**Two-part resin dispensing machine**

**Who and why**
- An equipment rental firm places machines with workshops that dome labels and badges and fill jewellery. Operators change often, and hand mixing wastes resin and sheets.
- It wants a floor-standing machine that finds parts by camera, then meters, mixes and lays two-part resin on them.

**Output**
- Work B3 sheets (500 × 353 mm) with parts up to 80 mm tall. One sheet is loaded while another is worked.
- Go from the middle of one sheet to the middle of the next within 2 s.
- Return to a point within 0.05 mm.
- Carry 5 kg at the dispensing head, for other heads.

**Resin**
- Lay 0.5 cm³/s of epoxy or polyurethane at up to 5 Pa·s.
- Any ratio from 1:1 to 10:1, within 3 percent.
- Run an 8-hour shift on one filling, filled by hand from no higher than 1.4 m.
- Mixed resin must not set in parts that are kept.

**Site**
- Indoors, 15 to 30 °C, with drips of resin and solvent.
- Supply: 220 V single phase, 2.5 kW; air at 5 to 8 bar.
- Stands in a bay 2.4 m wide, 1.8 m deep and 2.2 m high.
- At most 850 kg without resin. Moves on its own wheels over a flat floor, then stands level and firm.

**Safety**
- Nobody loading the machine may be struck by moving parts.
- An emergency stop cuts power to every axis, which stays off until reset.

**Volume and maker**
- 120 machines a year.
- The maker is a medium-sized machine builder that cuts, welds, machines and assembles in house. It has regular suppliers of castings, forgings, profiles, mouldings, rubber, stone, springs, coatings, electronics, and motion and fluid components.

**Design reasoning**

**What the sheets ask for**

Two B3 sheets side by side need over a metre of sideways reach and 353 mm of depth. I take 1,250 mm across, 430 mm front to back and 100 mm down. The trays are 640 × 455 mm on 335.5 mm centres either side of the middle, so the needle covers about 609 × 430 mm of each. Its tip runs from 102 mm down to 2 mm above the trays, which clears an 80 mm part.

A gantry over both sheets would need uprights beside the table and two front-to-back drives kept in step, and its beam would cross the cameras' view. Moving beds need one drive per sheet and twice a sheet's depth, 706 mm, with the bed sliding towards the operator. I choose one long X axis, low behind the trays. Its saddle carries an arm that slides forward over the work. Only the arm and its head, 216 mm across the valve's handles, come between camera and sheet. The price is overhang, and a tail that needs a 125 mm deep tunnel on the rear wall.

**Three axes and one long overhang**

At 500 mm/s and 5 m/s², the 671 mm between trays takes 671/500 + 0.5/5 = 1.44 s. A 25 mm X screw held at one end and supported at the other whirls near 2,200 rpm, reckoned on its full diameter over 1,448 mm. A 10 mm lead would need 3,000 rpm; a 25 mm lead needs 1,200. I estimate 30 kg on the X rails, so 35 kg with the payload takes 175 N, or 0.77 N·m at the screw. Spinning up the 5.5 kg screw takes another 0.54 N·m. The 750 W motor is rated at 2.39 N·m, which gives 540 N of thrust.

The shorter Y screw, 16 × 10, may turn at 3,000 rpm. Its 400 W motor gives 718 N, against 115 N to accelerate some 23 kg. On Z, a 12 × 5 screw with a 200 W motor gives 687 N after belt losses. Head and payload, about 8.3 kg, need some 123 N. That screw can be driven backwards by weight, so the Z motor has a spring brake. A belt folds the motor in behind the screw, where it adds no height above the head.

An angular-contact pair locates each screw at one end and a plain ball bearing floats at the other, so the screw can grow. X runs on 20 mm rails, Y on 15 mm and Z on 12 mm, with four blocks per axis.

With the arm fully out, the needle is 621 mm ahead of the front Y blocks. The arm is a downward-opening channel with a 10 mm roof and 8 mm walls, about 0.42 × 10⁶ mm⁴. Under 5 kg it bends 0.13 mm at the needle, guides not counted. That sag repeats, so I accept it.

The X base, X cover and arm are aluminium extrusions. At 120 machines they use 173 m of base and 76 m of arm a year, and milling such channels from solid would waste most of the metal. Only rail seats, shoulders and ends are milled. Carriages, bearing blocks and mounts are milled 6061, with dowels where the arm and the Z drive come off.

**Keeping two liquids apart**

Pressure pots with timed valves let the ratio drift with viscosity. Piston meters must pause to refill. Two gear pumps of 1.2 cm³ per turn run continuously, and their relative speed sets the ratio. At 10:1 and 0.5 cm³/s they turn at 23 and 2.3 rpm. The 10:1 gearboxes keep the slower servo from crawling.

At 5 Pa·s, 29 mm of 1.8 mm bore takes 128µLQ/πd⁴ = 2.8 bar. About 5.2 m of 6 mm hose takes 3.7 bar with ten elevenths of the flow. With mixer and valve I estimate 9 bar, still to be tested. A switch stops both pumps at 12 bar, before a bypass opens at 15 bar and spoils the ratio.

The components meet only in a throwaway mixing tube with 24 elements. Above it, each has its own poppet, which opens downward and shuts upward, drawing the last drop back. At 15 bar, resin pushes a poppet open with at most 1.5 × π/4 × (8² − 5²) = 46 N. The air cylinder holds it shut with 75 N at 5 bar. Seats and poppets are renewable. A hand cock on each inlet admits solvent, and first shots go into a lift-out cup between the trays.

A shift at 10:1 uses 0.455 × 28,800 s = 13.1 litres of the larger part. Each tank's shell holds 20.6 litres. Tanks in the canopy would feed by gravity but put filling near 2 m, so they hang in a side cabinet, with funnel rims at about 0.97 and 1.21 m. They stand under 0.3 bar, with safety valves at 0.5 bar. Shells are rolled, bottoms and funnels spun, and all are TIG welded in 304.

**Stone, frame and skins**

The X axis and trays need one flat bed. A steel plate as stiff as 50 mm of marble would be about 32 mm thick and weigh 310 kg. The lapped slab weighs 167 kg and comes with threaded inserts. It rests on six pads: I set it down on three shim packs, then make up the other three before tightening, so the screws don't bend it.

The frame is mainly 50 × 60 mm box section. Doors, hood and cabinet are skinned in laser-cut sheet, folded where needed, which takes no special dies at this volume. Thin walls take clinch or rivet nuts. Six feet carry the machine at work; raising them sets it on four castors.

**Wiring, assembly and access**

The Y and Z motor leads, air and hoses climb through the deck and follow one enclosed chain along X and a second along the arm. The hoses then loop to the head. The sensor cable has its own conduit beside the saddle. The needle finders' leads lie along the table's outer edges.

The frame is welded and coated first, then takes the wired electrical plate, slab, X axis and bench-built arm. The welded hood is lowered over them, and the cabinet hangs on last. For service, the poppets come out from below, the diffuser drops to free lights and cameras, and a hooked cover opens the pump side.

**Against the brief**

- B3 sheets: met, 609 × 430 mm per tray. Parts 80 mm tall: met, with 102 mm clear under the raised needle. The head's plate hangs 35 mm behind the needle, and ending 47 mm above its tip it would strike a tall part by 80 − (47 + 2) = 31 mm during low work close in front. So plate and rails are kept short: the plate ends 82 mm above the tip and clears such a part by 82 + 2 − 80 = 4 mm. Loading one tray during work on the other: missed until the guard named below is fitted. Finding parts by camera: to be tested.
- Sheet to sheet in 2 s: met by calculation for flat work, 1.62 s with a 10 mm lift over the divider and down again. The full 100 mm lift would miss it at 2.34 s, so X must be programmed to overlap the lift and the descent by 0.2 s each, which gives 2.34 − 0.4 = 1.94 s before the arm settles. Only 0.06 s is left for that, so 2 s isn't shown for tall parts: the settling is to be measured, and X must run faster if it takes longer. When X starts, the tip is 58 mm above the tray. It passes 80 mm after 22/250 = 0.09 s, with X ½ × 5 × 0.09² = 0.02 m on its way, so a tall part must leave 22 mm free beside the needle on that side. Coming down, the needle needs the same room on the side it comes from. Where a part stands nearer, the moves don't overlap there and the 2 s are missed.
- Return within 0.05 mm: to be tested. Left alone, the far end of X would miss it once the screw warms by over 3 °C, since it grows 0.017 mm per degree and the site alone may vary by 15 °C. So each tray has a needle finder at its outer end, 13 mm clear of the sheet: two slotted light beams, through which the controller passes the wiped needle to reset X and Y. One finder alone would leave X 526/1,448 × 0.017 = 0.006 mm out per degree at the sheet's inner edge, or 0.09 mm over 15 °C. So the controller visits both between loadings and stretches X's scale to fit them. Done at every 2 °C, this leaves 2 × 0.017 = 0.034 mm. How often that is, how closely the beams repeat, and how much Y, reset at one point only, still grows towards the sheet's edges, is to be tested.
- Payload of 5 kg: met on thrust. The sag is to be tested, since the guides add to the arm's 0.13 mm. Among them are the Z blocks, which the short rails leave only 108 mm apart: 49 N at the needle, 50 mm ahead of them, loads the upper and the lower pair with 49 × 50/108 = 23 N each.
- Flow at 5 Pa·s: to be tested, at an estimated 9 bar. Resin of 10 Pa·s would need about twice that and trip the switch, so it must run slower.
- Ratio within 3 percent: to be tested, since pump slip varies with pressure.
- Shift on one filling: met, 20.6 litres against 13.1. Filling height: met, 1.21 m.
- No set resin in kept parts: to be tested. Both liquids touch the end face above the mixing tube, so it must be wiped at each change of tube.
- Supply: motors, computer, monitor and 24 V supply add up to 2.33 kW of ratings before losses; the draw is to be measured. Air: met, with the valve force taken at 5 bar.
- Drips and warmth: to be tested. A cover spans the X axis, guards roof the pump motors and the cabinet floor has drain holes, but the needle finders stand open on the trays. How they are kept clean, and how warm the drives get in a room at 30 °C, must be worked out.
- Bay: met, about 2,144 × 1,560 × 1,959 mm.
- Mass: met on estimate, since the parts add up to about 740 kg against 850 kg.
- Moving and standing: to be tested. The cabinet hangs outside the right castors, which are rated at 250 kg each, so the tanks are drained first. Even then the load on each castor must be worked out before release, and stronger ones fitted if it comes too near the rating.
- Emergency stop: met in the circuit. It drops two contactors in series, triggers the drives' safe torque off, and needs a reset.
- Protection while loading: missed. The front is open and has no light curtain or screen. One must be added for each tray before the machine is let out. How far ahead of the trays it has to stand for the arm's stopping time, and how it keeps the arm off the tray that is being loaded, must be worked out.

Two more weak spots remain. At its lowest the needle is 8 mm below the top of the divider and 13 mm below the tops of the needle finders, so the controller must lift it across the divider and keep it off the finders until it is raised. And if the air fails, resin still under pressure can push the poppets open. A spring that holds them against 46 N would leave the cylinder at most 75 − 46 = 29 N to open them, so spring and cylinder must be worked out together. The model doesn't have the loading guards yet, nor anything to hold the poppets shut without air.

design.py (build123d, millimetres) builds the pieces and their assembly, and ends with product, the parts list, where each made piece names the folder of its shop programs. Part 1 of 6:

FILE: design.py
"""Floor-standing vision dispenser for two-part resin: a three-axis Cartesian robot with its metering cabinet."""

import math
from collections import defaultdict, namedtuple

from build123d import *


UP, DOWN = Vector(0, 0, 1), Vector(0, 0, -1)
LEFT, RIGHT = Vector(-1, 0, 0), Vector(1, 0, 0)
FRONT, BACK = Vector(0, -1, 0), Vector(0, 1, 0)
SIDES = (-1, 1)
CUT = Mode.SUBTRACT

# Standard threads and holes as (diameter, pitch): ISO metric, and ISO 7-1 pipe threads, whose taper (R) studs wedge in parallel (Rp) ports
PITCH = {3: 0.5, 4: 0.7, 5: 0.8, 6: 1, 8: 1.25, 10: 1.5, 16: 2}
CLEARANCE = {3: 3.4, 4: 4.5, 5: 5.5, 6: 6.6, 8: 9, 10: 11}
COUNTERBORE = {3: 6.5, 4: 8, 5: 9.5, 6: 11, 8: 15}
CAP_HEAD = {3: (5.5, 2.5), 4: (7, 3), 5: (8.5, 4), 6: (10, 5), 8: (13, 6), 10: (16, 8)}  # across, key
BUTTON_HEAD = {3: (5.7, 2), 4: (7.6, 2.5), 5: (9.5, 3), 6: (10.5, 4), 8: (14, 5)}
M4, M5, M6, M16 = (4, 0.7), (5, 0.8), (6, 1), (16, 2)
R1_8, R1_4, R3_4 = (9.73, 0.907), (13.16, 1.337), (26.44, 1.814)
DOWELS = {"Dowel": (6, 16), "Small dowel": (4, 12)}
Key = namedtuple("Key", "side length in_shaft in_hub")  # DIN 6885 A
KEYS = {"Screw key": Key(2, 18, 1.2, 1), "Motor key": Key(5, 18, 3, 2.3)}

# A wall that is thinner than its screw takes a nut: clinched into sheet, riveted into tube.
# Set screws, valve stems and all screws on moving bodies go in with thread locker, pipe threads with an anaerobic sealant that locks them as they point.
ClinchNut = namedtuple("ClinchNut", "hole d height")
RivetNut = namedtuple("RivetNut", "hole head length thread grams")
CLINCH_NUT = {3: ClinchNut(4.2, 6.3, 1.5), 4: ClinchNut(5.4, 7.9, 2), 5: ClinchNut(6.4, 8.7, 2)}
RIVET_NUT = {4: RivetNut(6, 6.9, 10.5, 4.5, 1.1), 6: RivetNut(9, 9.9, 14.5, 6.5, 3.4)}
STUD_FLANGE, TAG_T, TAG_L, TAG_D = 1, 0.8, 17.8, 4.9  # earth studs and their ring terminals

# The flushing solvent is a dibasic ester, with its flash point at 100 C. O-rings and the gasket are of EPDM, which bears it and amine hardener
ORing = namedtuple("ORing", "bore cord")
LID_RING, STAND_RING, STEM_RING = ORing(280, 5), ORing(66, 3), ORing(5, 3)
SQUEEZE = 0.2

# Welded frame
WIDTH, DEPTH = 1720, 1300
HALF = WIDTH / 2
FRAME_LOW, FRAME_TOP = 112, 750
TUBE_W, TUBE_H = 50, 60
TUBE_WALL, THIN_WALL, PAN_T = 3, 2, 1
OPEN_LOW, OPEN_TOP = FRAME_LOW + TUBE_H, FRAME_TOP - TUBE_H
FRAME_MID = (FRAME_LOW + FRAME_TOP) / 2
LONG_SPAN, SIDE_SPAN, CROSS_SPAN = WIDTH - 2 * TUBE_H, DEPTH - 2 * TUBE_W, WIDTH - 2 * TUBE_W
DOOR_RAIL, DOOR_TOP = 30, 640
MULLION_Y = 325
SLAB_BEARER_Y, FLOOR_BEARER_Y, DECK_BEARER_Y = (160, 710), (175, 660), 840
PAD_X, PAD_L, PAD_W, PAD_T, SHIM = (-620, 0, 620), 80, 40, 12, (35, 30, 3)
FOOT_X, FOOT_INSET, FOOT_D = 830, 28, 80
FOOT_PLATE_T, BOSS_D, BOSS_H = 10, 40, 16
CASTOR_AT, CASTOR_HOLES, CASTOR_H, CASTOR_TRAIL, CASTOR_SWIVEL, WHEEL_D = (815, 150), (68, 68), 92, 26, 50, 66
SHELF_SCREWS = ((836, 731), (836, 660), (530, 729), (530, 657), (254, 729), (254, 701))  # x, z; for the optional shelf

# Doors and panels
SHEET, THICK_SHEET, GAP = 1.5, 2, 3
DOOR_T, DOOR_SWING, PIVOT_IN, PIVOT_BACK, PIVOT_D, PIVOT_L, PIVOT_PLAY = 20, 105, 14, 10, 6, 5, 0.3
STIFFENER_W, STIFFENER_T, STIFFENER_START, DOOR_POST, TONGUE_T = 16, 10, 12, (40, 6), 4
STAY_PINS, STAY_BACK, STAY_W, STAY_T = {"Long": (240, 390), "Short": (60, 110)}, 30, 16, 4  # on leaf and sill, from the pivot
BUSH_D, BUSH_L, CATCH_HOLES, LATCH_GRIP = 10, GAP + SHEET + STIFFENER_T, 35, DOOR_RAIL + 1
FRONT_DOOR = (LONG_SPAN / 2 - 1.5 * GAP, DOOR_TOP - OPEN_LOW - 2 * GAP)
PANEL_H = OPEN_TOP - OPEN_LOW - 2 * GAP
NARROW_DOOR = (244, PANEL_H)
LEFT_PANEL_W = DEPTH - 1.5 * TUBE_W - MULLION_Y - 2 * GAP
RIGHT_PANEL_W, REAR_PANEL_W = SIDE_SPAN - 2 * GAP, LONG_SPAN - 2 * GAP
STRIP_W, STRIP_T = 45, 4
PULL, PULL_CUP, PULL_HOLES = (48, 116), (28, 88), (37, 100)
LATCH, LATCH_CUP, LATCH_HOLES, LATCH_SPINDLE = (30, 120), (22, 84), 104, -28
FRONT_PULL_X, LATCH_X, NARROW_PULL_X, HANDLE_Y = 358, -340, 66, -6
DOOR_VENT_ROWS, DOOR_VENTS, DOOR_VENT_PITCH = (194, 110, -128, -209), 9, 22
VENT_L, VENT_W, VENT_LEAN = 52, 7, 26
FAN_X, FAN_Y, FAN_HOLES, FAN_T = (-450, 450), 90, 105, 25
ISOLATOR_AT, GLAND_AT, MAINS_THREAD = (-660, 120), (-660, -150), (20, 1.5)
CABLE_WAY, CABLE_WAY_R = (92, 52), 22
HOSE_WAY_Y, HOSE_WAY_Z = 900, 420

# Table
TABLE_HALF, TABLE_TOP, TABLE_BACK = 776, 835, 525
SLAB_LOW, SLAB_TOP, SLAB_Y = FRAME_TOP + PAD_T + SHIM[2], 815, (4, 802)
TABLE_SIDE_W, TABLE_BACK_W, DIVIDER_W, DIVIDER_T = 120, 65, 30, 18
TABLE_T = TABLE_TOP - SLAB_TOP
WELL_HALF = TABLE_HALF - TABLE_SIDE_W
DIVIDER_Y = (SHEET + TABLE_BACK - TABLE_BACK_W) / 2
TRAY = (640, 455, 8)
FINDER_X, FINDER_Y = 276, 20  # the needle finders, from the tray's middle: outside the sheet, and within the needle's reach
INSERT_EDGE = 40  # from the slab's front edge to the nearest threaded inserts
DIVIDER_SCREW_Y = (SLAB_Y[0] + INSERT_EDGE, 440)
CUP, CUP_R, CUP_Y, CUP_PLAY = (21, 120, 48), 6, 340, 0.5  # the purge cup
CUP_LOW = SLAB_TOP + DIVIDER_T - CUP[2]
BRIGHT_STRIP, BRIGHT_STRIP_Z = (1320, 4, 20), 816
GUARD_HALF, GUARD_TOP = 765, 915
DECK, LOOM_WAY, RISER_WAY = (1616, 478, 2), (765, 915), (-770, 1000)

# Hood; heights are above the frame
HOOD_H, SOFFIT_H, FACE_Y, NOSE_Y = 1206, 1070, 520, -135
ROOF_R, NOSE_R = 80, 35
CHEEK_Y = NOSE_Y + NOSE_R + 5
WINDOW_HALF, WINDOW_H, WINDOW_R = 778, 505, 50
CONSOLE_FRONT_H, CONSOLE_BACK_H = 80, 122
CONSOLE_SLOPE = math.degrees(math.atan2(CONSOLE_BACK_H - CONSOLE_FRONT_H, FACE_Y))
CONSOLE_W = HALF - WINDOW_HALF
BUTTON_PLATE, BUTTON_PITCH, BUTTON_HOLE = (66, 470), 76, 22.3
BUTTON_Y = [(k - 2.5) * BUTTON_PITCH + 12 for k in range(6)]
CANOPY_VENT_ROWS, CANOPY_VENTS, CANOPY_VENT_PITCH, CANOPY_VENT_Y = (1170, 1108), 21, 28, 216
HOOD_TUBE, BEAM_W, BEAM_H = 40, 30, 80
BEAM_X, BEAM_Y = (-790, -390, 390, 790), (NOSE_Y + SHEET, 1295)
BEAM_LOW = HOOD_H - SHEET - BEAM_H
BACK_H, MID_HEADER_H = 1105, 370
CAMERA_X, CAMERA_Y, CAMERA_H = 320, 150, 1122
HATCH, HATCH_X = 190, 280
LIGHT_Y, LIGHT = (10, 270, 430), (1500, 40, 20)
SKYLIGHT, SKYLIGHT_Y, DIFFUSER_T, DIFFUSER_LAP = (1530, 540), 210, 4, 30
DIFFUSER_SCREWS = [(380 * k, s * (SKYLIGHT[1] + DIFFUSER_LAP) / 2) for k in range(-2, 3) for s in SIDES]
DIFFUSER_HOLE, DIFFUSER_SLOT = 5.5, 9
MONITOR, MONITOR_H, MONITOR_DEEP = (518, 320), 746, 30
TOUCH, TOUCH_FOIL, TOUCH_AT = (227, 163), (190, 130), (552, 660)
MOTOR_BOX, MOTOR_BOX_H, MOTOR_BOX_LIP = (124, 222, 75), 101, 22
TUNNEL, TUNNEL_H = (140, 1500, 125), 252

# Ball screws, each along z from its fixed shoulder
Spindle = namedtuple("Spindle", "d lead thread journal journal_l end_d end_l tail_d tail_l clip")
Circlip = namedtuple("Circlip", "t groove lug back hole wide gap grams")  # DIN 471
BallNut = namedtuple("BallNut", "d length flange_d flange_t flat pcd angle bolt")
Support = namedtuple("Support", "od width tail_od tail_w cap_d cap_pcd cap_bolt spacer_d spacer_l nut_d nut_h")
Motor = namedtuple("Motor", "flange length pilot pcd bolt shaft shaft_l")
Rail = namedtuple("Rail", "length w h pitch bolt head sink top gap block_w block_l steel_l along across deep")
X_SPINDLE = Spindle(25, 25, 1448, 20, 44, 17, 25, 20, 16, Circlip(1.2, 19, 4, 2.6, 2, 4, 3.6, 1.3))
Y_SPINDLE = Spindle(16, 10, 637, 12, 36, 10, 15, 10, 11, Circlip(1, 9.6, 3.3, 1.8, 1.5, 3, 2.4, 0.43))
Z_SPINDLE = Spindle(12, 5, 152, 10, 31, 8, 23, 8, 10, Circlip(0.8, 7.6, 3.2, 1.5, 1.2, 2.4, 1.8, 0.24))
X_NUT = BallNut(47, 57, 74, 12, 56, 60, 30, 6)
Y_NUT = BallNut(28, 57, 48, 10, 40, 38, 45, 5)
Z_NUT = BallNut(24, 29, 40, 8, 30, 32, 45, 4)
X_SUPPORT = Support(42, 24, 42, 12, 60, 51, 4, 26, 7, 32, 12)
Y_SUPPORT = Support(28, 16, 26, 8, 44, 36, 3, 17, 8, 22, 8)
Z_SUPPORT = Support(26, 16, 22, 7, 40, 33, 3, 15, 6, 18, 8)
SHOULDER, SPIGOT, CAP_T, CAP_GAP, SHAFT_GAP, MOTOR_FLANGE_T = 4, 2, 5, 0.5, 4, 8
X_MOTOR = Motor(80, 98, 70, 90, 6, 19, 35)
Y_MOTOR = Motor(60, 100, 50, 70, 5, 14, 30)
Z_MOTOR = Motor(60, 116, 50, 70, 5, 14, 35)
PUMP_MOTOR = Motor(60, 150, 50, 70, 5, 14, 30)
STIR_MOTOR = Motor(60, 150, 50, 70, 5, 12, 30)
X_RAIL = Rail(1438, 20, 17.5, 60, 5, 9.5, 8.5, 30, 4.6, 44, 77.5, 50.5, 36, 32, 6)
Y_RAIL = Rail(620, 15, 15, 60, 4, 7.5, 5.3, 28, 4.3, 34, 61.4, 39.4, 26, 26, 5)
Z_RAIL = Rail(265, 12, 8, 25, 3, 6, 4.5, 13, 3, 27, 34.7, 21.7, 15, 20, 3.5)
SEAT_STOCK, DATUM_H, Z_DATUM_H = 0.5, 3, 1.5  # each rail is pushed against a shoulder that is cut with its seat

# Ends of travel. A limit flag cuts its beam 2 beyond the range; the buffers then stop an axis from full speed with its rated thrust still on
Bumper = namedtuple("Bumper", "d length stud stud_l")
Fork = namedtuple("Fork", "floor beam top")
BUFFERS = {"Buffer": Bumper(20, 30, 6, 10), "Small buffer": Bumper(14, 20, 4, 6)}
SLOT_SENSOR, LIMIT_SENSOR, SENSOR_HOLES, TRIP = Fork(5, 12, 15), Fork(3, 17, 19), 19, 2

# X axis
X_TRAVEL, X_Y, X_Z = 1250, 710, 858
X_BASE_L, X_BASE_HALF, X_FLOOR_T, X_SEAT, X_WALL_TOP = 1440, 90, 8, 42, 84
X_RAIL_OFF, X_BLOCK_OFF, X_END_T = 62, 40, 22
X_DATUM, X_SEAT_EDGE = X_RAIL_OFF - X_RAIL.w / 2, X_RAIL_OFF + 11
X_CARRIAGE, X_RIB = (160, 168, 12), (56, 70)
X_NOTCH, X_ANVIL_H, X_BUFFER_H = 20, 17, 7  # a buffer is met 5 beyond the range, and has 10 of stroke
X_CARRIAGE_Z = SLAB_TOP + X_SEAT + X_RAIL.top
X_HOLDER_L, X_SENSOR_OFF = 56, 22
X_FLAG_L = X_BASE_L - X_TRAVEL - 2 * (LIMIT_SENSOR.beam + TRIP)
X_COVER_LOW, X_COVER_T = 908, 10
SADDLE_X, SADDLE_W, SADDLE_LOW, SADDLE_TOP = (-80, 130), 140, 927, 947
GREASE_X, GREASE_IN, GREASE_H, GREASE_D = -(X_HOLDER_L + X_NUT.flange_t) / 2, 10, 9, 4  # the X nut's grease line

# Cable chains. Each is drawn as two runs and a bend that rolls between them at half the axis' speed, not link by link
Run = namedtuple("Run", "start end leg")  # from the bend's centre; leg: how far the bend's own links reach
Chain = namedtuple("Chain", "radius lower upper")
CHAIN_W, CHAIN_H, CHAIN_PITCH, CHAIN_SHEET = 75, 35, 40, 5
CHAIN_EARS, CHAIN_HOLES = (30, 103, 5), 89
X_CHAIN, X_CHAIN_AT = Chain(68, Run(315, 930, 630), Run(315, 345, 345)), (-215, LOOM_WAY[1])
Y_CHAIN, Y_CHAIN_AT = Chain(100, Run(2, 346, 225), Run(217, 478, 250)), (0, 1128)

# Y axis: the arm travels, its carriage stays on the saddle
Y_TRAVEL, Y_Z, Y_SHOULDER = 430, 982, 1211
ARM_HALF, ARM_LOW, ARM_TOP, ARM_Y = 59, 960, 1014, (576, Y_SHOULDER - SHOULDER)
ARM_ROOF, ARM_WALL, Y_RAIL_OFF, Y_BLOCK_OFF = 10, 8, 32, 38
Y_DATUM, Y_SEAT_EDGE = Y_RAIL_OFF + Y_RAIL.w / 2, Y_RAIL_OFF - 9
Y_CARRIAGE, Y_CARRIAGE_Y, Y_WING = (100, 140, 29), 684, (150, 10)
Y_HOLDER_T, Y_SENSOR_Y, Y_FLAG_W = 15, 705, 40
Y_SENSOR_PITCH = Y_TRAVEL + Y_FLAG_W + 2 * TRIP
Y_BUFFER_AT = (42, 968)  # each pair is met 3 beyond the range, and has 7 of stroke
DRIP_TRAY_W, DRIP_TRAY_H, DRIP_TRAY_Z, DRIP_TRAY_EAR, DRIP_TRAY_PLAY = 83, 6, 950, 14, 1.5

# Z axis and its housing
Z_TRAVEL, Z_Y, Z_SHOULDER, Z_NUT_AT = 100, 544, 1118, 30
HOUSING_Y, HOUSING_LOW, HOUSING_TOP, HOUSING_NOSE = (513, 780), 954, 1176, 561
HOUSING_WAY, TIE_MOUNT_AT, ARM_UNIT_AT = (718, 1110), (614, 1114), (45, 650)
Z_BASE_T, Z_FOOT_T, Z_BLOCK_BACK = 10, 14, 595
Z_MOTOR_PLATE_W, Z_MOTOR_PLATE_T, Z_MOTOR_PLATE_BACK = 2 * ARM_HALF - 5, 8, 34
Z_RAIL_OFF, Z_RAIL_Z, Z_BLOCK_Z = 40, 1145.5, (1040, 1148)
BELT_CENTRES, BELT_W, PULLEY_TEETH, BELT_PITCH = 90, 9, 30, 3  # HTD 3M
PULLEY_D, PULLEY_HUB, PULLEY_L = PULLEY_TEETH * BELT_PITCH / math.pi - 0.76, 26, BELT_W + 12
Z_PLATE, Z_PLATE_LOW, Z_STOP_BAR, Z_STOP_Z = (112, 10, 285), 1007, (8, 12), 1285  # at its lowest, the plate still clears parts 80 tall
Z_BASE_SCREW_X, Z_BASE_SCREW_Z, Z_SENSOR_X, Z_LEAD_HOLES = 24, (961, 1125), 40, ((48, 1088), (37, 1104))
STOP_PAD, Z_STOP_BLOCK, Z_HOLDER_H = (40, 8, 6), (40, 12, 25), 18
Z_TRIP, Z_OVERRUN = 0.3, 0.5  # how far beyond the range the lower beam is cut and the lower pad is met

# Twin valve; heights are above the block's underside
NEEDLE_Y, VALVE_LOW, NEEDLE_L, NEEDLE_GAP = 455, 1086, 25, 2
NEEDLE_DROP = VALVE_LOW - Z_TRAVEL - SLAB_TOP - TRAY[2] - NEEDLE_GAP  # the tip comes down to 2 above the trays; the controller lifts it over the divider
VALVE_HALF, VALVE_Y, VALVE_H = 36, (-27, 35), 65
STEM_X, STEM_D, STEM_NECK, SEAT_H, INLET_H = 17, 5, 4.6, 10, 27
STEM_STROKE = 2  # set by the adjuster. A stem opens downward and shuts upward, which draws the last drop back into the needle
SEAT_D, SEAT_BORE, SEAT_L, SEAT_LAND, POPPET_D, POPPET_L = 11, 7, 6, 0.5, 8.6, 4
POPPET_TOP = SEAT_H + 2 * SEAT_LAND
GLAND_THREAD, GLAND_IN, SEAL_BORE, GUIDE_L, SEAL_ROOM = (12, 1), 14, 10, 7, 3.8
SEAL_DEPTH = GLAND_IN + 2 * GUIDE_L + SEAL_ROOM
POST_H, CYLINDER, CYLINDER_H, CYLINDER_HOLES, ROD_OUT = 24, 29, 40, 18, 9.5
MIXER_THREAD, GASKET, ADAPTER_D, ADAPTER_T, ADAPTER_L, OUTLET_X = (20, 1.5), (50, 16, 1.5), 54, 8, 22, 3.5
MIXER_BORE, MIXER_ELEMENTS, ELEMENT_PITCH, NEEDLE_BORE = 5, 24, 3.7, 1.8
COCK_OUT, COCK_PORT, TAPER_LEFT = 30, 22, 2.5  # a taper thread is tight with some of it still standing out
HOSE_D, SUCTION_D, AIR_D = 8, 12, 6  # outside diameters

# Side cabinet and tanks
CABINET_W, CABINET_D, CABINET_LOW, CABINET_H = 344, 1200, 115, 637
CABINET_X, CABINET_TOP, CABINET_LID_T = HALF + CABINET_W / 2, CABINET_LOW + CABINET_H, 3
SERVICE, SERVICE_AT, SERVICE_LAP, TOP_SEAM_Y = (670, 540), (815, 315), 25, 470
HOOK_X, HOOK_W, HOOK_REACH, HOOK_LIP, SERVICE_PULL_X = 250, 30, 22, 9, 220
HOOK_TOP = SERVICE[1] / 2 + SERVICE_LAP + 3 * SHEET
LEDGE, AIR_H, AIR_WAY_X = (300, 40, 6), 480, 100
FLUSH_AIR_AT, FLUSH_PILOT_H, FLUSH_VALVE_AT, FLUSH_VALVE_L, FLUSH_PORT = (95, 330), 560, (-122, 415), 60, (32, 20)
DRAIN_D, DRAIN_Y = 20, (280, 665, 980)
TANK_A_Y, TANK_B_Y, TANK_A_TOP, TANK_B_TOP = 665, 280, 853, 678
TANK_D, TANK_H, TANK_WALL, TANK_CONE = 270, 370, 2, 30  # 21 litres
RING_D, COLLAR_T, LUG_PCD, LUG_W, COLLAR_DROP = 300, 6, 312, 32, 95
FLANGE_T, TANK_LID_T = 10, 10
Lid = namedtuple("Lid", "fill vent gauge")
LIDS = {"Stirrer lid": Lid((0, -95), (84, -62), (60, 85)), "Plain lid": Lid((0, 0), (85, 0), (-85, 0))}
SAFETY_AT, REGULATOR_AT, PROBE_AT = (-42, -108), (-68, -72), (0, 105)
COCK_BODY, COCK_H, CHECK_L, RISER_L = 20, 14, 24, 66
REGULATOR_H, REGULATOR_PORT, RESTRICTOR_L = 128, 20, 18
GAUGE_WAY = Vector(-1, -2, 0).normalized()
GAUGE_PORT = UP * REGULATOR_H + GAUGE_WAY * 22
FUNNEL_D, FUNNEL_H, FUNNEL_CONE, FUNNEL_RIM, FUNNEL_T, FUNNEL_FLARE, FUNNEL_LID_H = 148, 147, 54, 160, 1.2, 3, 9
NECK_D, NECK_H, PIPE_BORE, PIPE_IN = 34, 17, 19, 12
NIPPLE_L, BALL_VALVE_L, ELBOW_REACH = 66, 56, 31
STAND_D, STAND_H = 80, 168
STIR_SHAFT_L, STIR_SHAFT_D, SHAFT_SEAL = 454, 20, (42, 7)
STIR_SHAFT_TOP = STAND_H - STIR_MOTOR.shaft_l - SHAFT_GAP
STIR_BEARING, STIR_BEARING_H, STIR_CLIP = (17, 40, 12), (12, 100), Circlip(1, 16.2, 3.8, 2.3, 1.7, 3.4, 3.3, 0.83)  # two 6203
SMALL_HUBS = (32, 18, 16)  # the small couplings: diameter, and length toward the motor and the load
PUMP_X, PUMP_Y, PUMP_H, PUMP_SPAN, PUMP_SHEET = (75, -75), 540, 57, 120, 6
PUMP_SHAFT_D, VANE_R, PUMP_GUARD_R, SWITCH_PORT, SWITCH_L = 10, 44, 48, (-10, 0, 55), 45
SOLVENT_D, SOLVENT_H, SOLVENT_COVER, SOLVENT_PORT_X, STRAP_H = 160, 270, 14, 22, 180  # 5 litres

# Electrical plate: each unit's width, height, depth and places (x, z)
GEAR_PLATE, GEAR_PLATE_X, GEAR_WAYS_X, GEAR_WAY_Z = (1200, 570, 2), 100, (-200, 90, 250, 340, 420, 500, 580), 428
DIN_W, DIN_HAT, DIN_H, DIN_T, DIN_Z = 35, 27, 7.5, 1, 310  # top-hat rail, EN 60715
DIN_RAILS = {"Short DIN rail": (-265, 280), "Long DIN rail": (360, 420)}  # middle, length
ON_DIN_RAIL = ["Breaker", "Contactor", "Safety relay", "Fuse block", "Terminal strip"]
GEAR = {
    "X drive": ((55, 160, 150), [(250, 570)]),
    "Servo drive": ((45, 160, 130), [(340, 570), (420, 570), (500, 570), (580, 570)]),
    "Motion controller": ((190, 130, 40), [(20, 570)]),
    "PLC": ((130, 90, 75), [(-200, 570)]),
    "Mains filter": ((60, 110, 45), [(-455, 300)]),
    "Breaker": ((36, 85, 70), [(-370, DIN_Z)]),
    "Contactor": ((45, 80, 85), [(-300, DIN_Z), (-240, DIN_Z)]),
    "Safety relay": ((24, 100, 115), [(-160, DIN_Z)]),
    "Power supply": ((215, 115, 30), [(30, 310)]),
    "Fuse block": ((50, 60, 45), [(190, DIN_Z)]),
    "Terminal strip": ((300, 45, 40), [(400, DIN_Z)]),
}
BOARD, BOARD_HOLES, BOARD_AT, STANDOFF_H = (100, 70, 1.6), (90, 60), (-390, 570), 8
BOARD_OUTPUTS, BOARD_SUPPLY_X = {"lights": -36, "brake": -23, "valve": 6, "flush": 19, "stirrer": 32}, -8
BOARD_BRAKE_INPUT_X = -24
COMPUTER, COMPUTER_X = (400, 180, 400), -570
PLATE_EARTH, EARTH_LANE_X, EARTH_LANE_Z, EARTH_Z, DOOR_EARTH_Y = (610, 270), 730, 210, 300, 20


# ---------------------------------------------------------------- Layout
# Where each copy stands, which body carries it and which screws hold it, in the order of assembly.
# The pieces take their screw holes from the same list, so that both halves of a joint always agree.

Fastening = namedtuple("Fastening", "style d length at way through into grip sink wall")
PLACES, WAYS, BODY_OF, FASTENINGS, SCREWS = defaultdict(list), defaultdict(list), {}, [], {}
SET_IN, DOWELLED, EARTHED, DOOR_STOPS, HAND_COCKS = {}, {}, {}, [], {}
FRAME_TUBES = [f"{side} {member}" for side in ("Front", "Rear", "Left", "Right") for member in ("sill", "rail")]
FRAME_TUBES += ["Front post", "Rear post", "Mullion", "Door rail", "Floor bearer", "Slab bearer", "Deck bearer"]
HOOD_TUBES = ["Front hood post", "Rear hood post", "Header", "Canopy beam"]


def aim(at, way, x_dir=None):
    """A place whose z axis points along way."""
    return Plane(origin=at, z_dir=way, x_dir=x_dir).location


def facing(at, way):
    """A place on an upright wall: z points outward and y up."""
    return aim(at, way, UP.cross(way))


def point(place, at):
    return (place * Pos(at)).position


def direction(place, way):
    return point(place, way) - place.position


def span(size, middle=0):
    return middle - size / 2, middle + size / 2


def grid(along_x, along_y, z=0):
    return [(i * along_x / 2, j * along_y / 2, z) for i in SIDES for j in SIDES]


def bolt_circle(pcd, z=0, angle=45):
    return grid(pcd * math.cos(math.radians(angle)), pcd * math.sin(math.radians(angle)), z)


def row(count, pitch):
    return [(k - (count - 1) / 2) * pitch for k in range(count)]


def ring_groove(ring):
    """Mean diameter, width and depth of the face groove that backs an O-ring from outside; the ring fills three quarters of it."""
    width = round(1.32 * ring.cord, 1)
    return ring.bore + 2 * ring.cord - width, width, (1 - SQUEEZE) * ring.cord


def put(piece, *places, way=UP, travel=100, body=None, **how):
    """One step: copies of a piece come in from way."""
    names = []
    for place in places:
        PLACES[piece].append(place)
        names.append(f"{piece}-{len(PLACES[piece])}")
    if body:
        BODY_OF.update(dict.fromkeys(names, body))
    return {"put": names, **(how or {"from": way, "travel": travel})}


def unit(first, *others):
    """One step for the parts of a bought unit."""
    return {**first, "put": [name for step in (first, *others) for name in step["put"]]}


def group(name, steps, way=UP, travel=100, **how):
    """Steps done on the bench, and the step that brings the result in."""
    return [{"group": name, "steps": steps}, {"put": ["@" + name], **(how or {"from": way, "travel": travel})}]


def carried(body, steps):
    """Gives body every copy of these steps that has none yet."""
    for step in steps:
        carried(body, step.get("steps", []))
        for name in step.get("put", []):
            if not name.startswith("@"):
                BODY_OF.setdefault(name, body)
    return steps


def screws(style, d, length, place, points, way, through, into, grip, sink=0, wall=None, body=None, via=None):
    """Screws whose threads begin at points, with their heads grip further along way, sunk by sink.
    wall: the thickness of the piece that holds them, where its hole goes right through; via: their further way out."""
    name = f"{style} M{d}x{length}"
    SCREWS[name] = (style, d, length)
    through = [through] if isinstance(through, str) else through
    mouths, way = [point(place, at) for at in points], direction(place, way)
    FASTENINGS.extend(Fastening(style, d, length, at, way, through, into, grip, sink, wall) for at in mouths)
    heads = [aim(at + way * grip, way, (1, -1, 0) if style == EYE else None) for at in mouths]
    travel = length + sink + (14 if via else 2)
    return put(name, *heads, way=way, travel=travel, body=body, **({"path": [way * travel, via]} if via else {}))


def bolt_steps(length, place, points, through, grip):
    """M4 screws that pass right through plastic, into locking nuts that hang under points."""
    nuts = [place * aim(at, DOWN, RIGHT) for at in points]
    return [screws(BUTTON, 4, length, place, points, UP, through, None, grip), put("Locking nut", *nuts, way=direction(place, DOWN), travel=15)]


def nut_of(f):
    """The nut that a thin wall takes for this screw, if any."""
    if not f.wall or f.wall >= f.d:
        return None
    return "Welded bush" if f.style == PIVOT else f"{'Rivet' if f.into in FRAME_TUBES + HOOD_TUBES else 'Clinch'} nut M{f.d}"


def nut_steps(kind, pieces):
    """Sets the nuts of one kind in these pieces; clinch nuts go in from the side away from the screw."""
    batches, steps = defaultdict(list), []
    for f in FASTENINGS:
        if f.into in pieces and (nut_of(f) or "").startswith(kind):
            at, way = (f.at - f.way * f.wall, -f.way) if kind == "Clinch" else (f.at, f.way)
            batches[f.into, nut_of(f), tuple(round(v, 3) for v in way)].append(aim(at, way))
    for (piece, nut, _), places in batches.items():
        steps.append(put(nut, *places, way=direction(places[0], UP), travel=20, body=BODY_OF.get(f"{piece}-1")))
        SET_IN.update(dict.fromkeys(steps[-1]["put"], piece))
    return steps


def with_nuts(steps):
    """Adds the steps that set nuts: in sheets on the bench, and in tubes where (kind, pieces) stands among the steps."""
    done = []
    for step in steps:
        if isinstance(step, tuple):
            done += nut_steps(*step)
        elif "group" in step:
            done.append({**step, "steps": with_nuts(step["steps"])})
        else:
            piece = step["put"][0].rpartition("-")[0]
            nuts, name = nut_steps("Clinch", [piece]), f"{piece.lower()} with its nuts"
            done += [{"group": name, "steps": [{"put": step["put"]}, *nuts]}, {**step, "put": ["@" + name]}] if nuts and done else [step, *nuts]
    return done


def hand_cock(name, housing, handle, place, turn):
    """The step for a bought cock, whose handle turns about the z axis of its place."""
    step = unit(housing, put(handle, place, body=name))
    HAND_COCKS[name] = (place, turn, step["put"])
    return step


def earth_steps(piece, at, out, lead=DOWN):
    """A stud welded to the piece and masked from its coat, with the ring terminal of its own earth wire."""
    place = aim(at, out, lead)
    EARTHED[piece] = place * Pos(0, 0, STUD_FLANGE)
    stack = (("Weld stud", 0), ("Ring terminal", STUD_FLANGE), ("Flange nut", STUD_FLANGE + TAG_T))
    steps = [put(part, place * Pos(0, 0, height), way=out, travel=15) for part, height in stack]
    SET_IN[steps[0]["put"][0]] = piece
    return steps


def earth_screw_steps(piece, at, out, lead, wall=None):
    """An earth wire's ring terminal under a screw of its own."""
    EARTHED[piece] = aim(at, out, lead)
    return [put("Ring terminal", EARTHED[piece], way=out, travel=15), screws(CAP, 5, 10, FLOOR, [at], out, [], piece, TAG_T, wall=wall)]


def grommets(walls, *places):
    """Cable ways through these walls, with a grommet in the first; each place lies on its face."""
    for wall in walls:
        WAYS[wall] += places
    return put("Grommet", *places, way=direction(places[0], UP), travel=30)


def dowels(pin, place, points, way, upper, lower, upper_t=0, lower_t=None):
    """Pins pressed half their length into lower, which locate upper. A hole goes right through a piece whose thickness is given."""
    (d, length), mouths = DOWELS[pin], [point(place, at) for at in points]
    FASTENINGS.extend(Fastening(DOWEL, d, length, at, way, [upper], lower, length / 2, upper_t, lower_t) for at in mouths)
    step = put(pin, *[aim(at - way * length / 2, way) for at in mouths], way=way, travel=length + upper_t)
    DOWELLED.update(dict.fromkeys(step["put"], f"{lower}-1"))
    return step


CAP, BUTTON, SUNK, SET, EYE, DOWEL = "Cap screw", "Button screw", "Sunk screw", "Set screw", "Eye bolt", "Dowel"
PIVOT, THUMB = "Shoulder screw", "Thumb screw"
FLOOR = Location()
HOOD = Pos(0, 0, FRAME_TOP)
CABINET = Pos(CABINET_X, 0, CABINET_LOW)
X_AXIS = aim((-X_SPINDLE.thread / 2, X_Y, X_Z), RIGHT, BACK)
Y_AXIS = aim((0, Y_SHOULDER, Y_Z), FRONT, RIGHT)
Z_AXIS = aim((0, Z_Y, Z_SHOULDER), DOWN, RIGHT)
X_BEND = Pos(*X_CHAIN_AT, FRAME_TOP + DECK[2] + X_CHAIN.radius + CHAIN_H / 2)
Y_BEND = Pos(*Y_CHAIN_AT, ARM_TOP + Y_CHAIN.radius + CHAIN_H / 2) * Rot(0, 0, -90)
VALVE = Pos(0, NEEDLE_Y, VALVE_LOW)
TANK_A, TANK_B = Pos(CABINET_X, TANK_A_Y, TANK_A_TOP), Pos(CABINET_X, TANK_B_Y, TANK_B_TOP)
PUMPS = [aim((CABINET_X + x, PUMP_Y, CABINET_LOW + CABINET_LID_T + PUMP_H), FRONT, RIGHT) for x in PUMP_X]
GEAR_FACE = facing((0, SLAB_BEARER_Y[1] - TUBE_W / 2 - GEAR_PLATE[2], 0), FRONT)
REAR_PANEL = facing((0, DEPTH, FRAME_MID), BACK)
CONSOLE_TOP = Pos(0, FACE_Y / 2, (CONSOLE_FRONT_H + CONSOLE_BACK_H) / 2) * Rot(CONSOLE_SLOPE, 0, 0)

Door = namedtuple("Door", "place size side sill head wall stay")
FRONT_DOOR_X, FRONT_DOOR_Z = (FRONT_DOOR[0] + GAP) / 2, (OPEN_LOW + DOOR_TOP) / 2
DOORS = {
    "Left door": Door(facing((-FRONT_DOOR_X, 0, FRONT_DOOR_Z), FRONT), FRONT_DOOR, -1, "Front sill", "Door rail", TUBE_WALL, "Long"),
    "Right door": Door(facing((FRONT_DOOR_X, 0, FRONT_DOOR_Z), FRONT), FRONT_DOOR, 1, "Front sill", "Door rail", TUBE_WALL, "Long"),
    "Vented door": Door(facing((-HALF, (MULLION_Y + TUBE_W / 2) / 2, FRAME_MID), LEFT), NARROW_DOOR, -1, "Left sill", "Left rail", TUBE_WALL, "Short"),
    "Cabinet door": Door(facing((CABINET_X, 0, FRAME_MID), FRONT), NARROW_DOOR, 1, "Lower ledge", "Upper ledge", LEDGE[2], "Short"),
}


def pivot_of(door):
    return door.side * (door.size[0] / 2 - PIVOT_IN), door.size[1] / 2 + GAP, -PIVOT_BACK


def stay_pins(door, opened=0):
    """Where the stay lies on its pin in the leaf, which is opened by so many degrees, and on its pin in the sill."""
    x, y, z = pivot_of(door)
    pivot, depths = Vector(x, BUSH_L - y, z), (STIFFENER_W / 2 - DOOR_T, -STAY_BACK)
    leaf, sill = (Vector(-door.side * along, 0, depth - z) for along, depth in zip(STAY_PINS[door.stay], depths))
    return pivot + leaf.rotate(Axis.Y, door.side * opened), pivot + sill


PANELS = {
    "Left panel": (facing((-HALF, DEPTH - TUBE_W - GAP - LEFT_PANEL_W / 2, FRAME_MID), LEFT), LEFT_PANEL_W),
    "Right panel": (facing((HALF - GAP, DEPTH / 2, FRAME_MID), RIGHT), RIGHT_PANEL_W),  # set back, so that its screws clear the cabinet
    "Rear panel": (REAR_PANEL, REAR_PANEL_W),
}


def stay_post(door):
    step = put("Stay post", Pos(point(door.place, stay_pins(door)[1])))
    SET_IN[step["put"][0]] = door.sill
    return step


def frame_steps():
    post_x, side_x, front, rear = HALF - TUBE_H / 2, HALF - TUBE_W / 2, TUBE_W / 2, DEPTH - TUBE_W / 2
    low, top, plate_low = FRAME_LOW + TUBE_H / 2, FRAME_TOP - TUBE_H / 2, FRAME_LOW - FOOT_PLATE_T
    feet_y, plate_z = (FOOT_INSET, DEPTH - FOOT_INSET), FRAME_LOW - FOOT_PLATE_T / 2
    feet = [Pos(x, y, 0) for x in (-FOOT_X, 0, FOOT_X) for y in feet_y]
    steps = [
        put("Front sill", Pos(0, front, low)),
        put("Front post", *[Pos(s * post_x, front, FRAME_MID) for s in SIDES]),
        put("Left sill", Pos(-side_x, DEPTH / 2, low), way=LEFT),
        put("Right sill", Pos(side_x, DEPTH / 2, low), way=RIGHT),
        put("Rear post", *[Pos(s * post_x, rear, FRAME_MID) for s in SIDES], way=BACK),
        put("Rear sill", Pos(0, rear, low), way=BACK),
        put("Floor bearer", *[Pos(0, y, low) for y in FLOOR_BEARER_Y], travel=700),
        put("Mullion", Pos(-post_x, MULLION_Y, FRAME_MID), way=LEFT),
        ("Rivet", ["Floor bearer"]),
        put("Floor pan", Pos(0, DEPTH / 2, OPEN_LOW), travel=700),
        put("Panel strip", *[at * Pos(s * (w / 2 + GAP - STRIP_W / 2), 0, -SHEET) for at, w in PANELS.values() for s in SIDES], travel=700),
        put("Door rail", Pos(0, DOOR_RAIL / 2, DOOR_TOP + DOOR_RAIL / 2), way=FRONT),
        put("Door post", Pos(0, DOOR_RAIL - DOOR_POST[1] / 2, OPEN_LOW), way=FRONT),
        put("Front rail", Pos(0, front, top)),
        put("Rear rail", Pos(0, rear, top)),
        put("Left rail", Pos(-side_x, DEPTH / 2, top)),
        put("Right rail", Pos(side_x, DEPTH / 2, top)),
        put("Slab bearer", *[Pos(0, y, top) for y in SLAB_BEARER_Y]),
        put("Deck bearer", Pos(0, DECK_BEARER_Y, top)),
        put("Slab pad", *[Pos(x, y, FRAME_TOP) for x in PAD_X for y in SLAB_BEARER_Y]),
        put("Corner plate", *[Pos(s * FOOT_X, y, plate_z) * Rot(180 * (y > FOOT_INSET), 180 * (s > 0), 0) for s in SIDES for y in feet_y], way=DOWN),
        put("Middle plate", *[Pos(0, y, plate_z) for y in feet_y], way=DOWN),
        put("Foot boss", *[at * Pos(0, 0, plate_low - BOSS_H) for at in feet], way=DOWN, travel=50),
        ("Welded", FRAME_TUBES),
        *[stay_post(door) for door in DOORS.values() if door.sill in FRAME_TUBES],
        *earth_steps("Slab bearer", (EARTH_LANE_X, SLAB_BEARER_Y[1] - TUBE_W / 2, top), FRONT),
        ("Rivet", [tube for tube in FRAME_TUBES if tube != "Floor bearer"]),
        put("Foot nut", *[at * Pos(0, 0, plate_low - BOSS_H - 8) for at in feet], way=DOWN, travel=50),
        put("Levelling foot", *feet, way=DOWN, travel=60),
    ]
    for side in SIDES:
        for y in (CASTOR_AT[1], DEPTH - CASTOR_AT[1]):
            at = Pos(side * CASTOR_AT[0], y, plate_low)
            steps += [
                unit(*[put(piece, at * Rot(0, 0, CASTOR_SWIVEL - 90 * (y > DEPTH / 2)), way=DOWN) for piece in ("Castor fork", "Castor wheel")]),
                *[screws(CAP, 8, 14, at, [hole], DOWN, "Castor fork", "Corner plate", 4.5, wall=FOOT_PLATE_T) for hole in grid(*CASTOR_HOLES)],
            ]
    for x, z in SHELF_SCREWS:
        member = "Front post" if x > LONG_SPAN / 2 else "Front rail" if z > OPEN_TOP else "Door rail"
        steps.append(screws(BUTTON, 6, 16, FLOOR, [(s * x, 0, z) for s in SIDES], FRONT, [], member, 0, wall=TUBE_WALL))
    return steps


def door_steps(name):
    door = DOORS[name]
    at, body, out = door.place, name.lower(), direction(door.place, UP)
    (x, y, z), (leaf_pin, sill_pin) = pivot_of(door), stay_pins(door)
    catch, latch = at * Pos(-door.side * (door.size[0] / 2 - 60), -y, -DOOR_T), at * Pos(LATCH_X, HANDLE_Y, 0)
    stiffener = put(f"{door.stay} stiffener", at * aim(leaf_pin, BACK, LEFT * door.side), way=-out)
    leaf, tongue = [put(name, at), stiffener], []
    if door.sill in FRAME_TUBES:
        leaf += earth_steps(name, point(at, (x - door.side * 45, DOOR_EARTH_Y, -SHEET)), -out, UP)
    if name == "Right door":
        leaf += [
            unit(put("Latch", latch, way=out), put("Latch spindle", latch * Pos(0, LATCH_SPINDLE, 0), body="latch")),
            screws(BUTTON, 3, 6, latch, [(0, s * LATCH_HOLES / 2, 0) for s in SIDES], DOWN, name, "Latch", SHEET, wall=5.2),
        ]
        tongue = [
            put("Latch tongue", latch * Pos(0, LATCH_SPINDLE, -LATCH_GRIP - TONGUE_T), way=-out, body="latch"),
            screws(BUTTON, 4, 10, latch, [(0, LATCH_SPINDLE, -LATCH_GRIP - TONGUE_T)], DOWN, [], "Latch spindle", 0, body="latch"),
        ]
    else:
        pull = at * Pos(FRONT_PULL_X if name == "Left door" else -door.side * NARROW_PULL_X, HANDLE_Y, 0)
        leaf += [put("Door pull", pull, way=out), screws(BUTTON, 3, 6, pull, grid(*PULL_HOLES), UP, "Door pull", name, 2.5, wall=SHEET)]
    magnet = put("Magnetic catch", catch, way=out)
    stay = put(f"{door.stay} stay", at * aim(leaf_pin, BACK, sill_pin - leaf_pin), way=-out, body=f"{body} stay")
    leaf += [stay, screws(PIVOT, 5, 14, at, [leaf_pin], BACK, [], f"{door.stay} stiffener", PIVOT_L, wall=STIFFENER_T, via=out * -60)]
    stay_pin = screws(PIVOT, 5, 14, at, [sill_pin], BACK, [], None, PIVOT_L, via=out * -40)
    DOOR_STOPS.extend([(body, 0, stiffener["put"] + magnet["put"]), (body, DOOR_SWING, stay["put"] + stay_pin["put"])])
    return [
        magnet,
        screws(BUTTON, 3, 8, catch, [(s * CATCH_HOLES / 2, 0, -7) for s in SIDES], BACK, [], door.sill, 3, wall=door.wall),
        put("Pivot washer", Pos(point(at, (x, -y, z))), way=out),
        *group(body, carried(body, leaf), out),
        screws(PIVOT, 5, 14, at, [(x, -y, z)], BACK, [], door.sill, PIVOT_L, wall=door.wall, via=out * -70),
        screws(PIVOT, 5, 14, at, [(x, y, z)], FRONT, [], door.head, PIVOT_L, wall=door.wall, via=out * -70),
        stay_pin,
        *tongue,
    ]


def panel_steps():
    fans = [REAR_PANEL * Pos(x, FAN_Y, -SHEET) for x in FAN_X]
    isolator, gland = REAR_PANEL * Pos(*ISOLATOR_AT, -SHEET), REAR_PANEL * Pos(*GLAND_AT, 0)
    steps = [
        *group("left panel", [put("Left panel", PANELS["Left panel"][0]), *earth_steps("Left panel", (SHEET - HALF, 560, EARTH_Z), RIGHT)], LEFT),
        *group("right panel", [put("Right panel", PANELS["Right panel"][0]), *earth_steps("Right panel", (HALF - GAP - SHEET, 560, EARTH_Z), LEFT)], RIGHT),
        *group("rear panel", [
            put("Rear panel", REAR_PANEL),
            *earth_steps("Rear panel", (EARTH_LANE_X, DEPTH - SHEET, FRAME_MID + GLAND_AT[1]), FRONT),
            put("Fan", *fans, way=FRONT),
            *[step for at in fans for step in bolt_steps(35, at, grid(FAN_HOLES, FAN_HOLES, -FAN_T), ["Rear panel", "Fan"], FAN_T + SHEET)],
            put("Isolator", isolator, way=FRONT),
            screws(BUTTON, 4, 10, isolator, grid(48, 48), UP, "Rear panel", "Isolator", SHEET),
            put("Mains gland", gland, way=BACK),
            put("Gland nut", gland * Pos(0, 0, -SHEET), way=FRONT),
        ], BACK, 150),
    ]
    for name, (at, w) in PANELS.items():
        corners = grid(w + 2 * GAP - STRIP_W, PANEL_H - 44, -SHEET)
        steps.append(screws(BUTTON, 4, 8, at, corners, UP, name, "Panel strip", SHEET, wall=STRIP_T))
    return steps


def electrics_steps():
    pan, plate_t = OPEN_LOW + PAN_T, GEAR_PLATE[2]
    plate = GEAR_FACE * Pos(GEAR_PLATE_X, pan, 0)
    board = GEAR_FACE * Pos(*BOARD_AT, 0)
    computer = Pos(COMPUTER_X, FLOOR_BEARER_Y[0], pan)
    ways = [GEAR_FACE * Pos(x, GEAR_WAY_Z, 0) * Rot(0, 0, 90) for x in GEAR_WAYS_X]
    wired = [
        put("Electrical plate", plate),
        put("Standoff", *[board * Pos(at) for at in grid(*BOARD_HOLES, -plate_t)], way=BACK),
        grommets(["Electrical plate"], *ways, *[GEAR_FACE * Pos(BOARD_AT[0] + x, GEAR_WAY_Z, 0) * Rot(0, 0, 90) for x in (-38, 20)]),
        *earth_screw_steps("Electrical plate", point(GEAR_FACE, (*PLATE_EARTH, 0)), FRONT, DOWN, plate_t),
    ]
    for name, (x, length) in DIN_RAILS.items():
        rail = GEAR_FACE * Pos(x, DIN_Z, 0)
        wired += [put(name, rail, way=FRONT), screws(BUTTON, 4, 6, rail, [(u, 0, 0) for u in row(3, length / 2 - 10)], UP, name, "Electrical plate", DIN_T, wall=plate_t)]
    for name, ((w, h, d), spots) in GEAR.items():
        wired.append(put(name, *[GEAR_FACE * Pos(x, z, 0) for x, z in spots], way=FRONT, travel=200))
        if name not in ON_DIN_RAIL:
            lugs = [(x, z + s * (h / 2 + 7), 0) for x, z in spots for s in SIDES]
            wired.append(screws(BUTTON, 4, 6, GEAR_FACE, lugs, UP, name, "Electrical plate", 2, wall=plate_t))
    wired += [
        put("Output board", board * Pos(0, 0, STANDOFF_H), way=FRONT, travel=200),
        screws(BUTTON, 3, 6, board, grid(*BOARD_HOLES, STANDOFF_H), UP, [], None, BOARD[2]),
    ]
    return [
        put("Computer", computer, path=[(0, 200, 0), (0, 0, 700)]),
        screws(BUTTON, 6, 20, computer, [(s * (COMPUTER[0] / 2 + 12), 0, -PAN_T) for s in SIDES], UP, ["Computer", "Floor pan"], "Floor bearer", PAN_T + 2, wall=THIN_WALL, via=BACK * 70),
        *group("electrical plate", wired, path=[(0, -20, 0), (0, 0, 700)]),
        screws(BUTTON, 6, 16, plate, [(x, FRAME_TOP - TUBE_H / 2 - pan, -plate_t) for x in row(3, 560)], UP, "Electrical plate", "Slab bearer", plate_t, wall=TUBE_WALL),
        screws(BUTTON, 6, 20, FLOOR, [(GEAR_PLATE_X + x, FLOOR_BEARER_Y[1], OPEN_LOW) for x in row(2, 1150)], UP, ["Electrical plate", "Floor pan"], "Floor bearer", PAN_T + plate_t, wall=THIN_WALL),
    ]


def slab_steps():
    deck = Pos(0, DEPTH - 5 - DECK[1] / 2, FRAME_TOP)
    strip = Pos(0, 0, BRIGHT_STRIP_Z)
    return [
        put("Deck", deck),
        grommets(["Deck"], *[HOOD * Pos(*at, DECK[2]) * Rot(0, 0, 90) for at in (LOOM_WAY, RISER_WAY)]),
        screws(BUTTON, 4, 12, HOOD, [(x, DECK_BEARER_Y - 8, 0) for x in row(3, 760)], UP, "Deck", "Deck bearer", DECK[2], wall=THIN_WALL),
        screws(BUTTON, 4, 12, HOOD, [(x, DEPTH - TUBE_W / 2, 0) for x in row(3, 760)], UP, "Deck", "Rear rail", DECK[2], wall=TUBE_WALL),
        put("Apron", HOOD),
        screws(BUTTON, 4, 12, HOOD, [(x, TUBE_W / 2, 0) for x in row(4, 480)], UP, "Apron", "Front rail", SHEET, wall=TUBE_WALL),
        put("Bright strip", strip, way=FRONT),
        screws(BUTTON, 3, 5, strip, [(x, 0, -2) for x in row(4, 410)], BACK, "Apron", "Bright strip", SHEET, wall=BRIGHT_STRIP[1]),
        put("Slab shim", *[Pos(x, y, FRAME_TOP + PAD_T) for x in PAD_X for y in SLAB_BEARER_Y]),
        put("Slab", Pos(0, sum(SLAB_Y) / 2, SLAB_LOW)),
        screws(CAP, 8, 30, FLOOR, [(x, y, SLAB_LOW) for x in PAD_X for y in SLAB_BEARER_Y], DOWN, ["Slab pad", "Slab bearer"], "Slab", SHIM[2] + PAD_T + TUBE_WALL, sink=TUBE_H - TUBE_WALL),
    ]

def table_steps():
    top, well_back = Pos(0, 0, SLAB_TOP), TABLE_BACK - TABLE_BACK_W
    back, divider = top * Pos(0, TABLE_BACK - TABLE_BACK_W / 2, 0), top * Pos(0, DIVIDER_Y, 0)
    sides = [top * Pos(s * (TABLE_HALF - TABLE_SIDE_W / 2), (SHEET + TABLE_BACK) / 2, 0) for s in SIDES]
    trays = [top * Pos(s * (DIVIDER_W / 2 + WELL_HALF) / 2, (SLAB_Y[0] + well_back) / 2, 0) * Rot(0, 0, 90 - 90 * s) for s in SIDES]
    guard = top * Pos(0, TABLE_BACK, 0)
    return [
        *group("front guard", [
            put("Table back strip", back),
            put("Front guard", guard, way=BACK),
            screws(BUTTON, 4, 10, guard, [(x, 0, TABLE_T / 2) for x in row(5, 310)], BACK, "Front guard", "Table back strip", THICK_SHEET),
        ], path=[(0, 0, 2), (0, -380, 0), (0, 0, 600)]),
        screws(SUNK, 6, 30, back, [(x, 0, 0) for x in row(4, 380)], UP, "Table back strip", "Slab", TABLE_T),
        put("Table side strip", *sides, travel=600),
        *[screws(SUNK, 6, 30, at, [(0, y, 0) for y in row(2, 420)], UP, "Table side strip", "Slab", TABLE_T) for at in sides],
        put("Table divider", divider, travel=600),
        screws(SUNK, 6, 30, divider, [(0, y - DIVIDER_Y, 0) for y in DIVIDER_SCREW_Y], UP, "Table divider", "Slab", DIVIDER_T),
        put("Purge cup", Pos(0, CUP_Y, CUP_LOW)),
        put("Tray", *trays, travel=600),
        *[screws(SUNK, 6, 16, at, grid(TRAY[0] - 24, TRAY[1] - 2 * INSERT_EDGE), UP, "Tray", "Slab", TRAY[2]) for at in trays],
        # The needle finders: on each tray, one beam for X and one for Y
        *[step for at in trays for y, turn in ((FINDER_Y, 0), (-FINDER_Y, 90))
          for step in sensor_steps(at * Pos(FINDER_X, y, TRAY[2]) * Rot(0, 0, turn), "Tray", TRAY[2])],
    ]


def console_steps():
    steps = []
    controls = {
        "Left": ["Push button"] * 4 + ["Stop button"],
        "Right": ["Selector switch", "Push button", "Selector switch", "Push button", "Emergency stop", "Push button"],
    }
    for side, (hand, pieces) in zip(SIDES, controls.items()):
        at = HOOD * Pos(side * (HALF - CONSOLE_W / 2), 0, 0) * CONSOLE_TOP
        plate, out = f"{hand} button plate", direction(at, UP)
        steps += group(plate.lower(), [
            put(plate, at),
            *[put(piece, at * Pos(0, y, SHEET), way=out) for piece, y in zip(pieces, BUTTON_Y)],
            put("Ring nut", *[at * Pos(0, y, 0) for y in BUTTON_Y[:len(pieces)]], way=-out),
        ], out)
        steps.append(screws(BUTTON, 3, 5, at, grid(BUTTON_PLATE[0] - 26, BUTTON_PLATE[1] - 14), UP, plate, f"{hand} console", SHEET, wall=SHEET))
    return steps
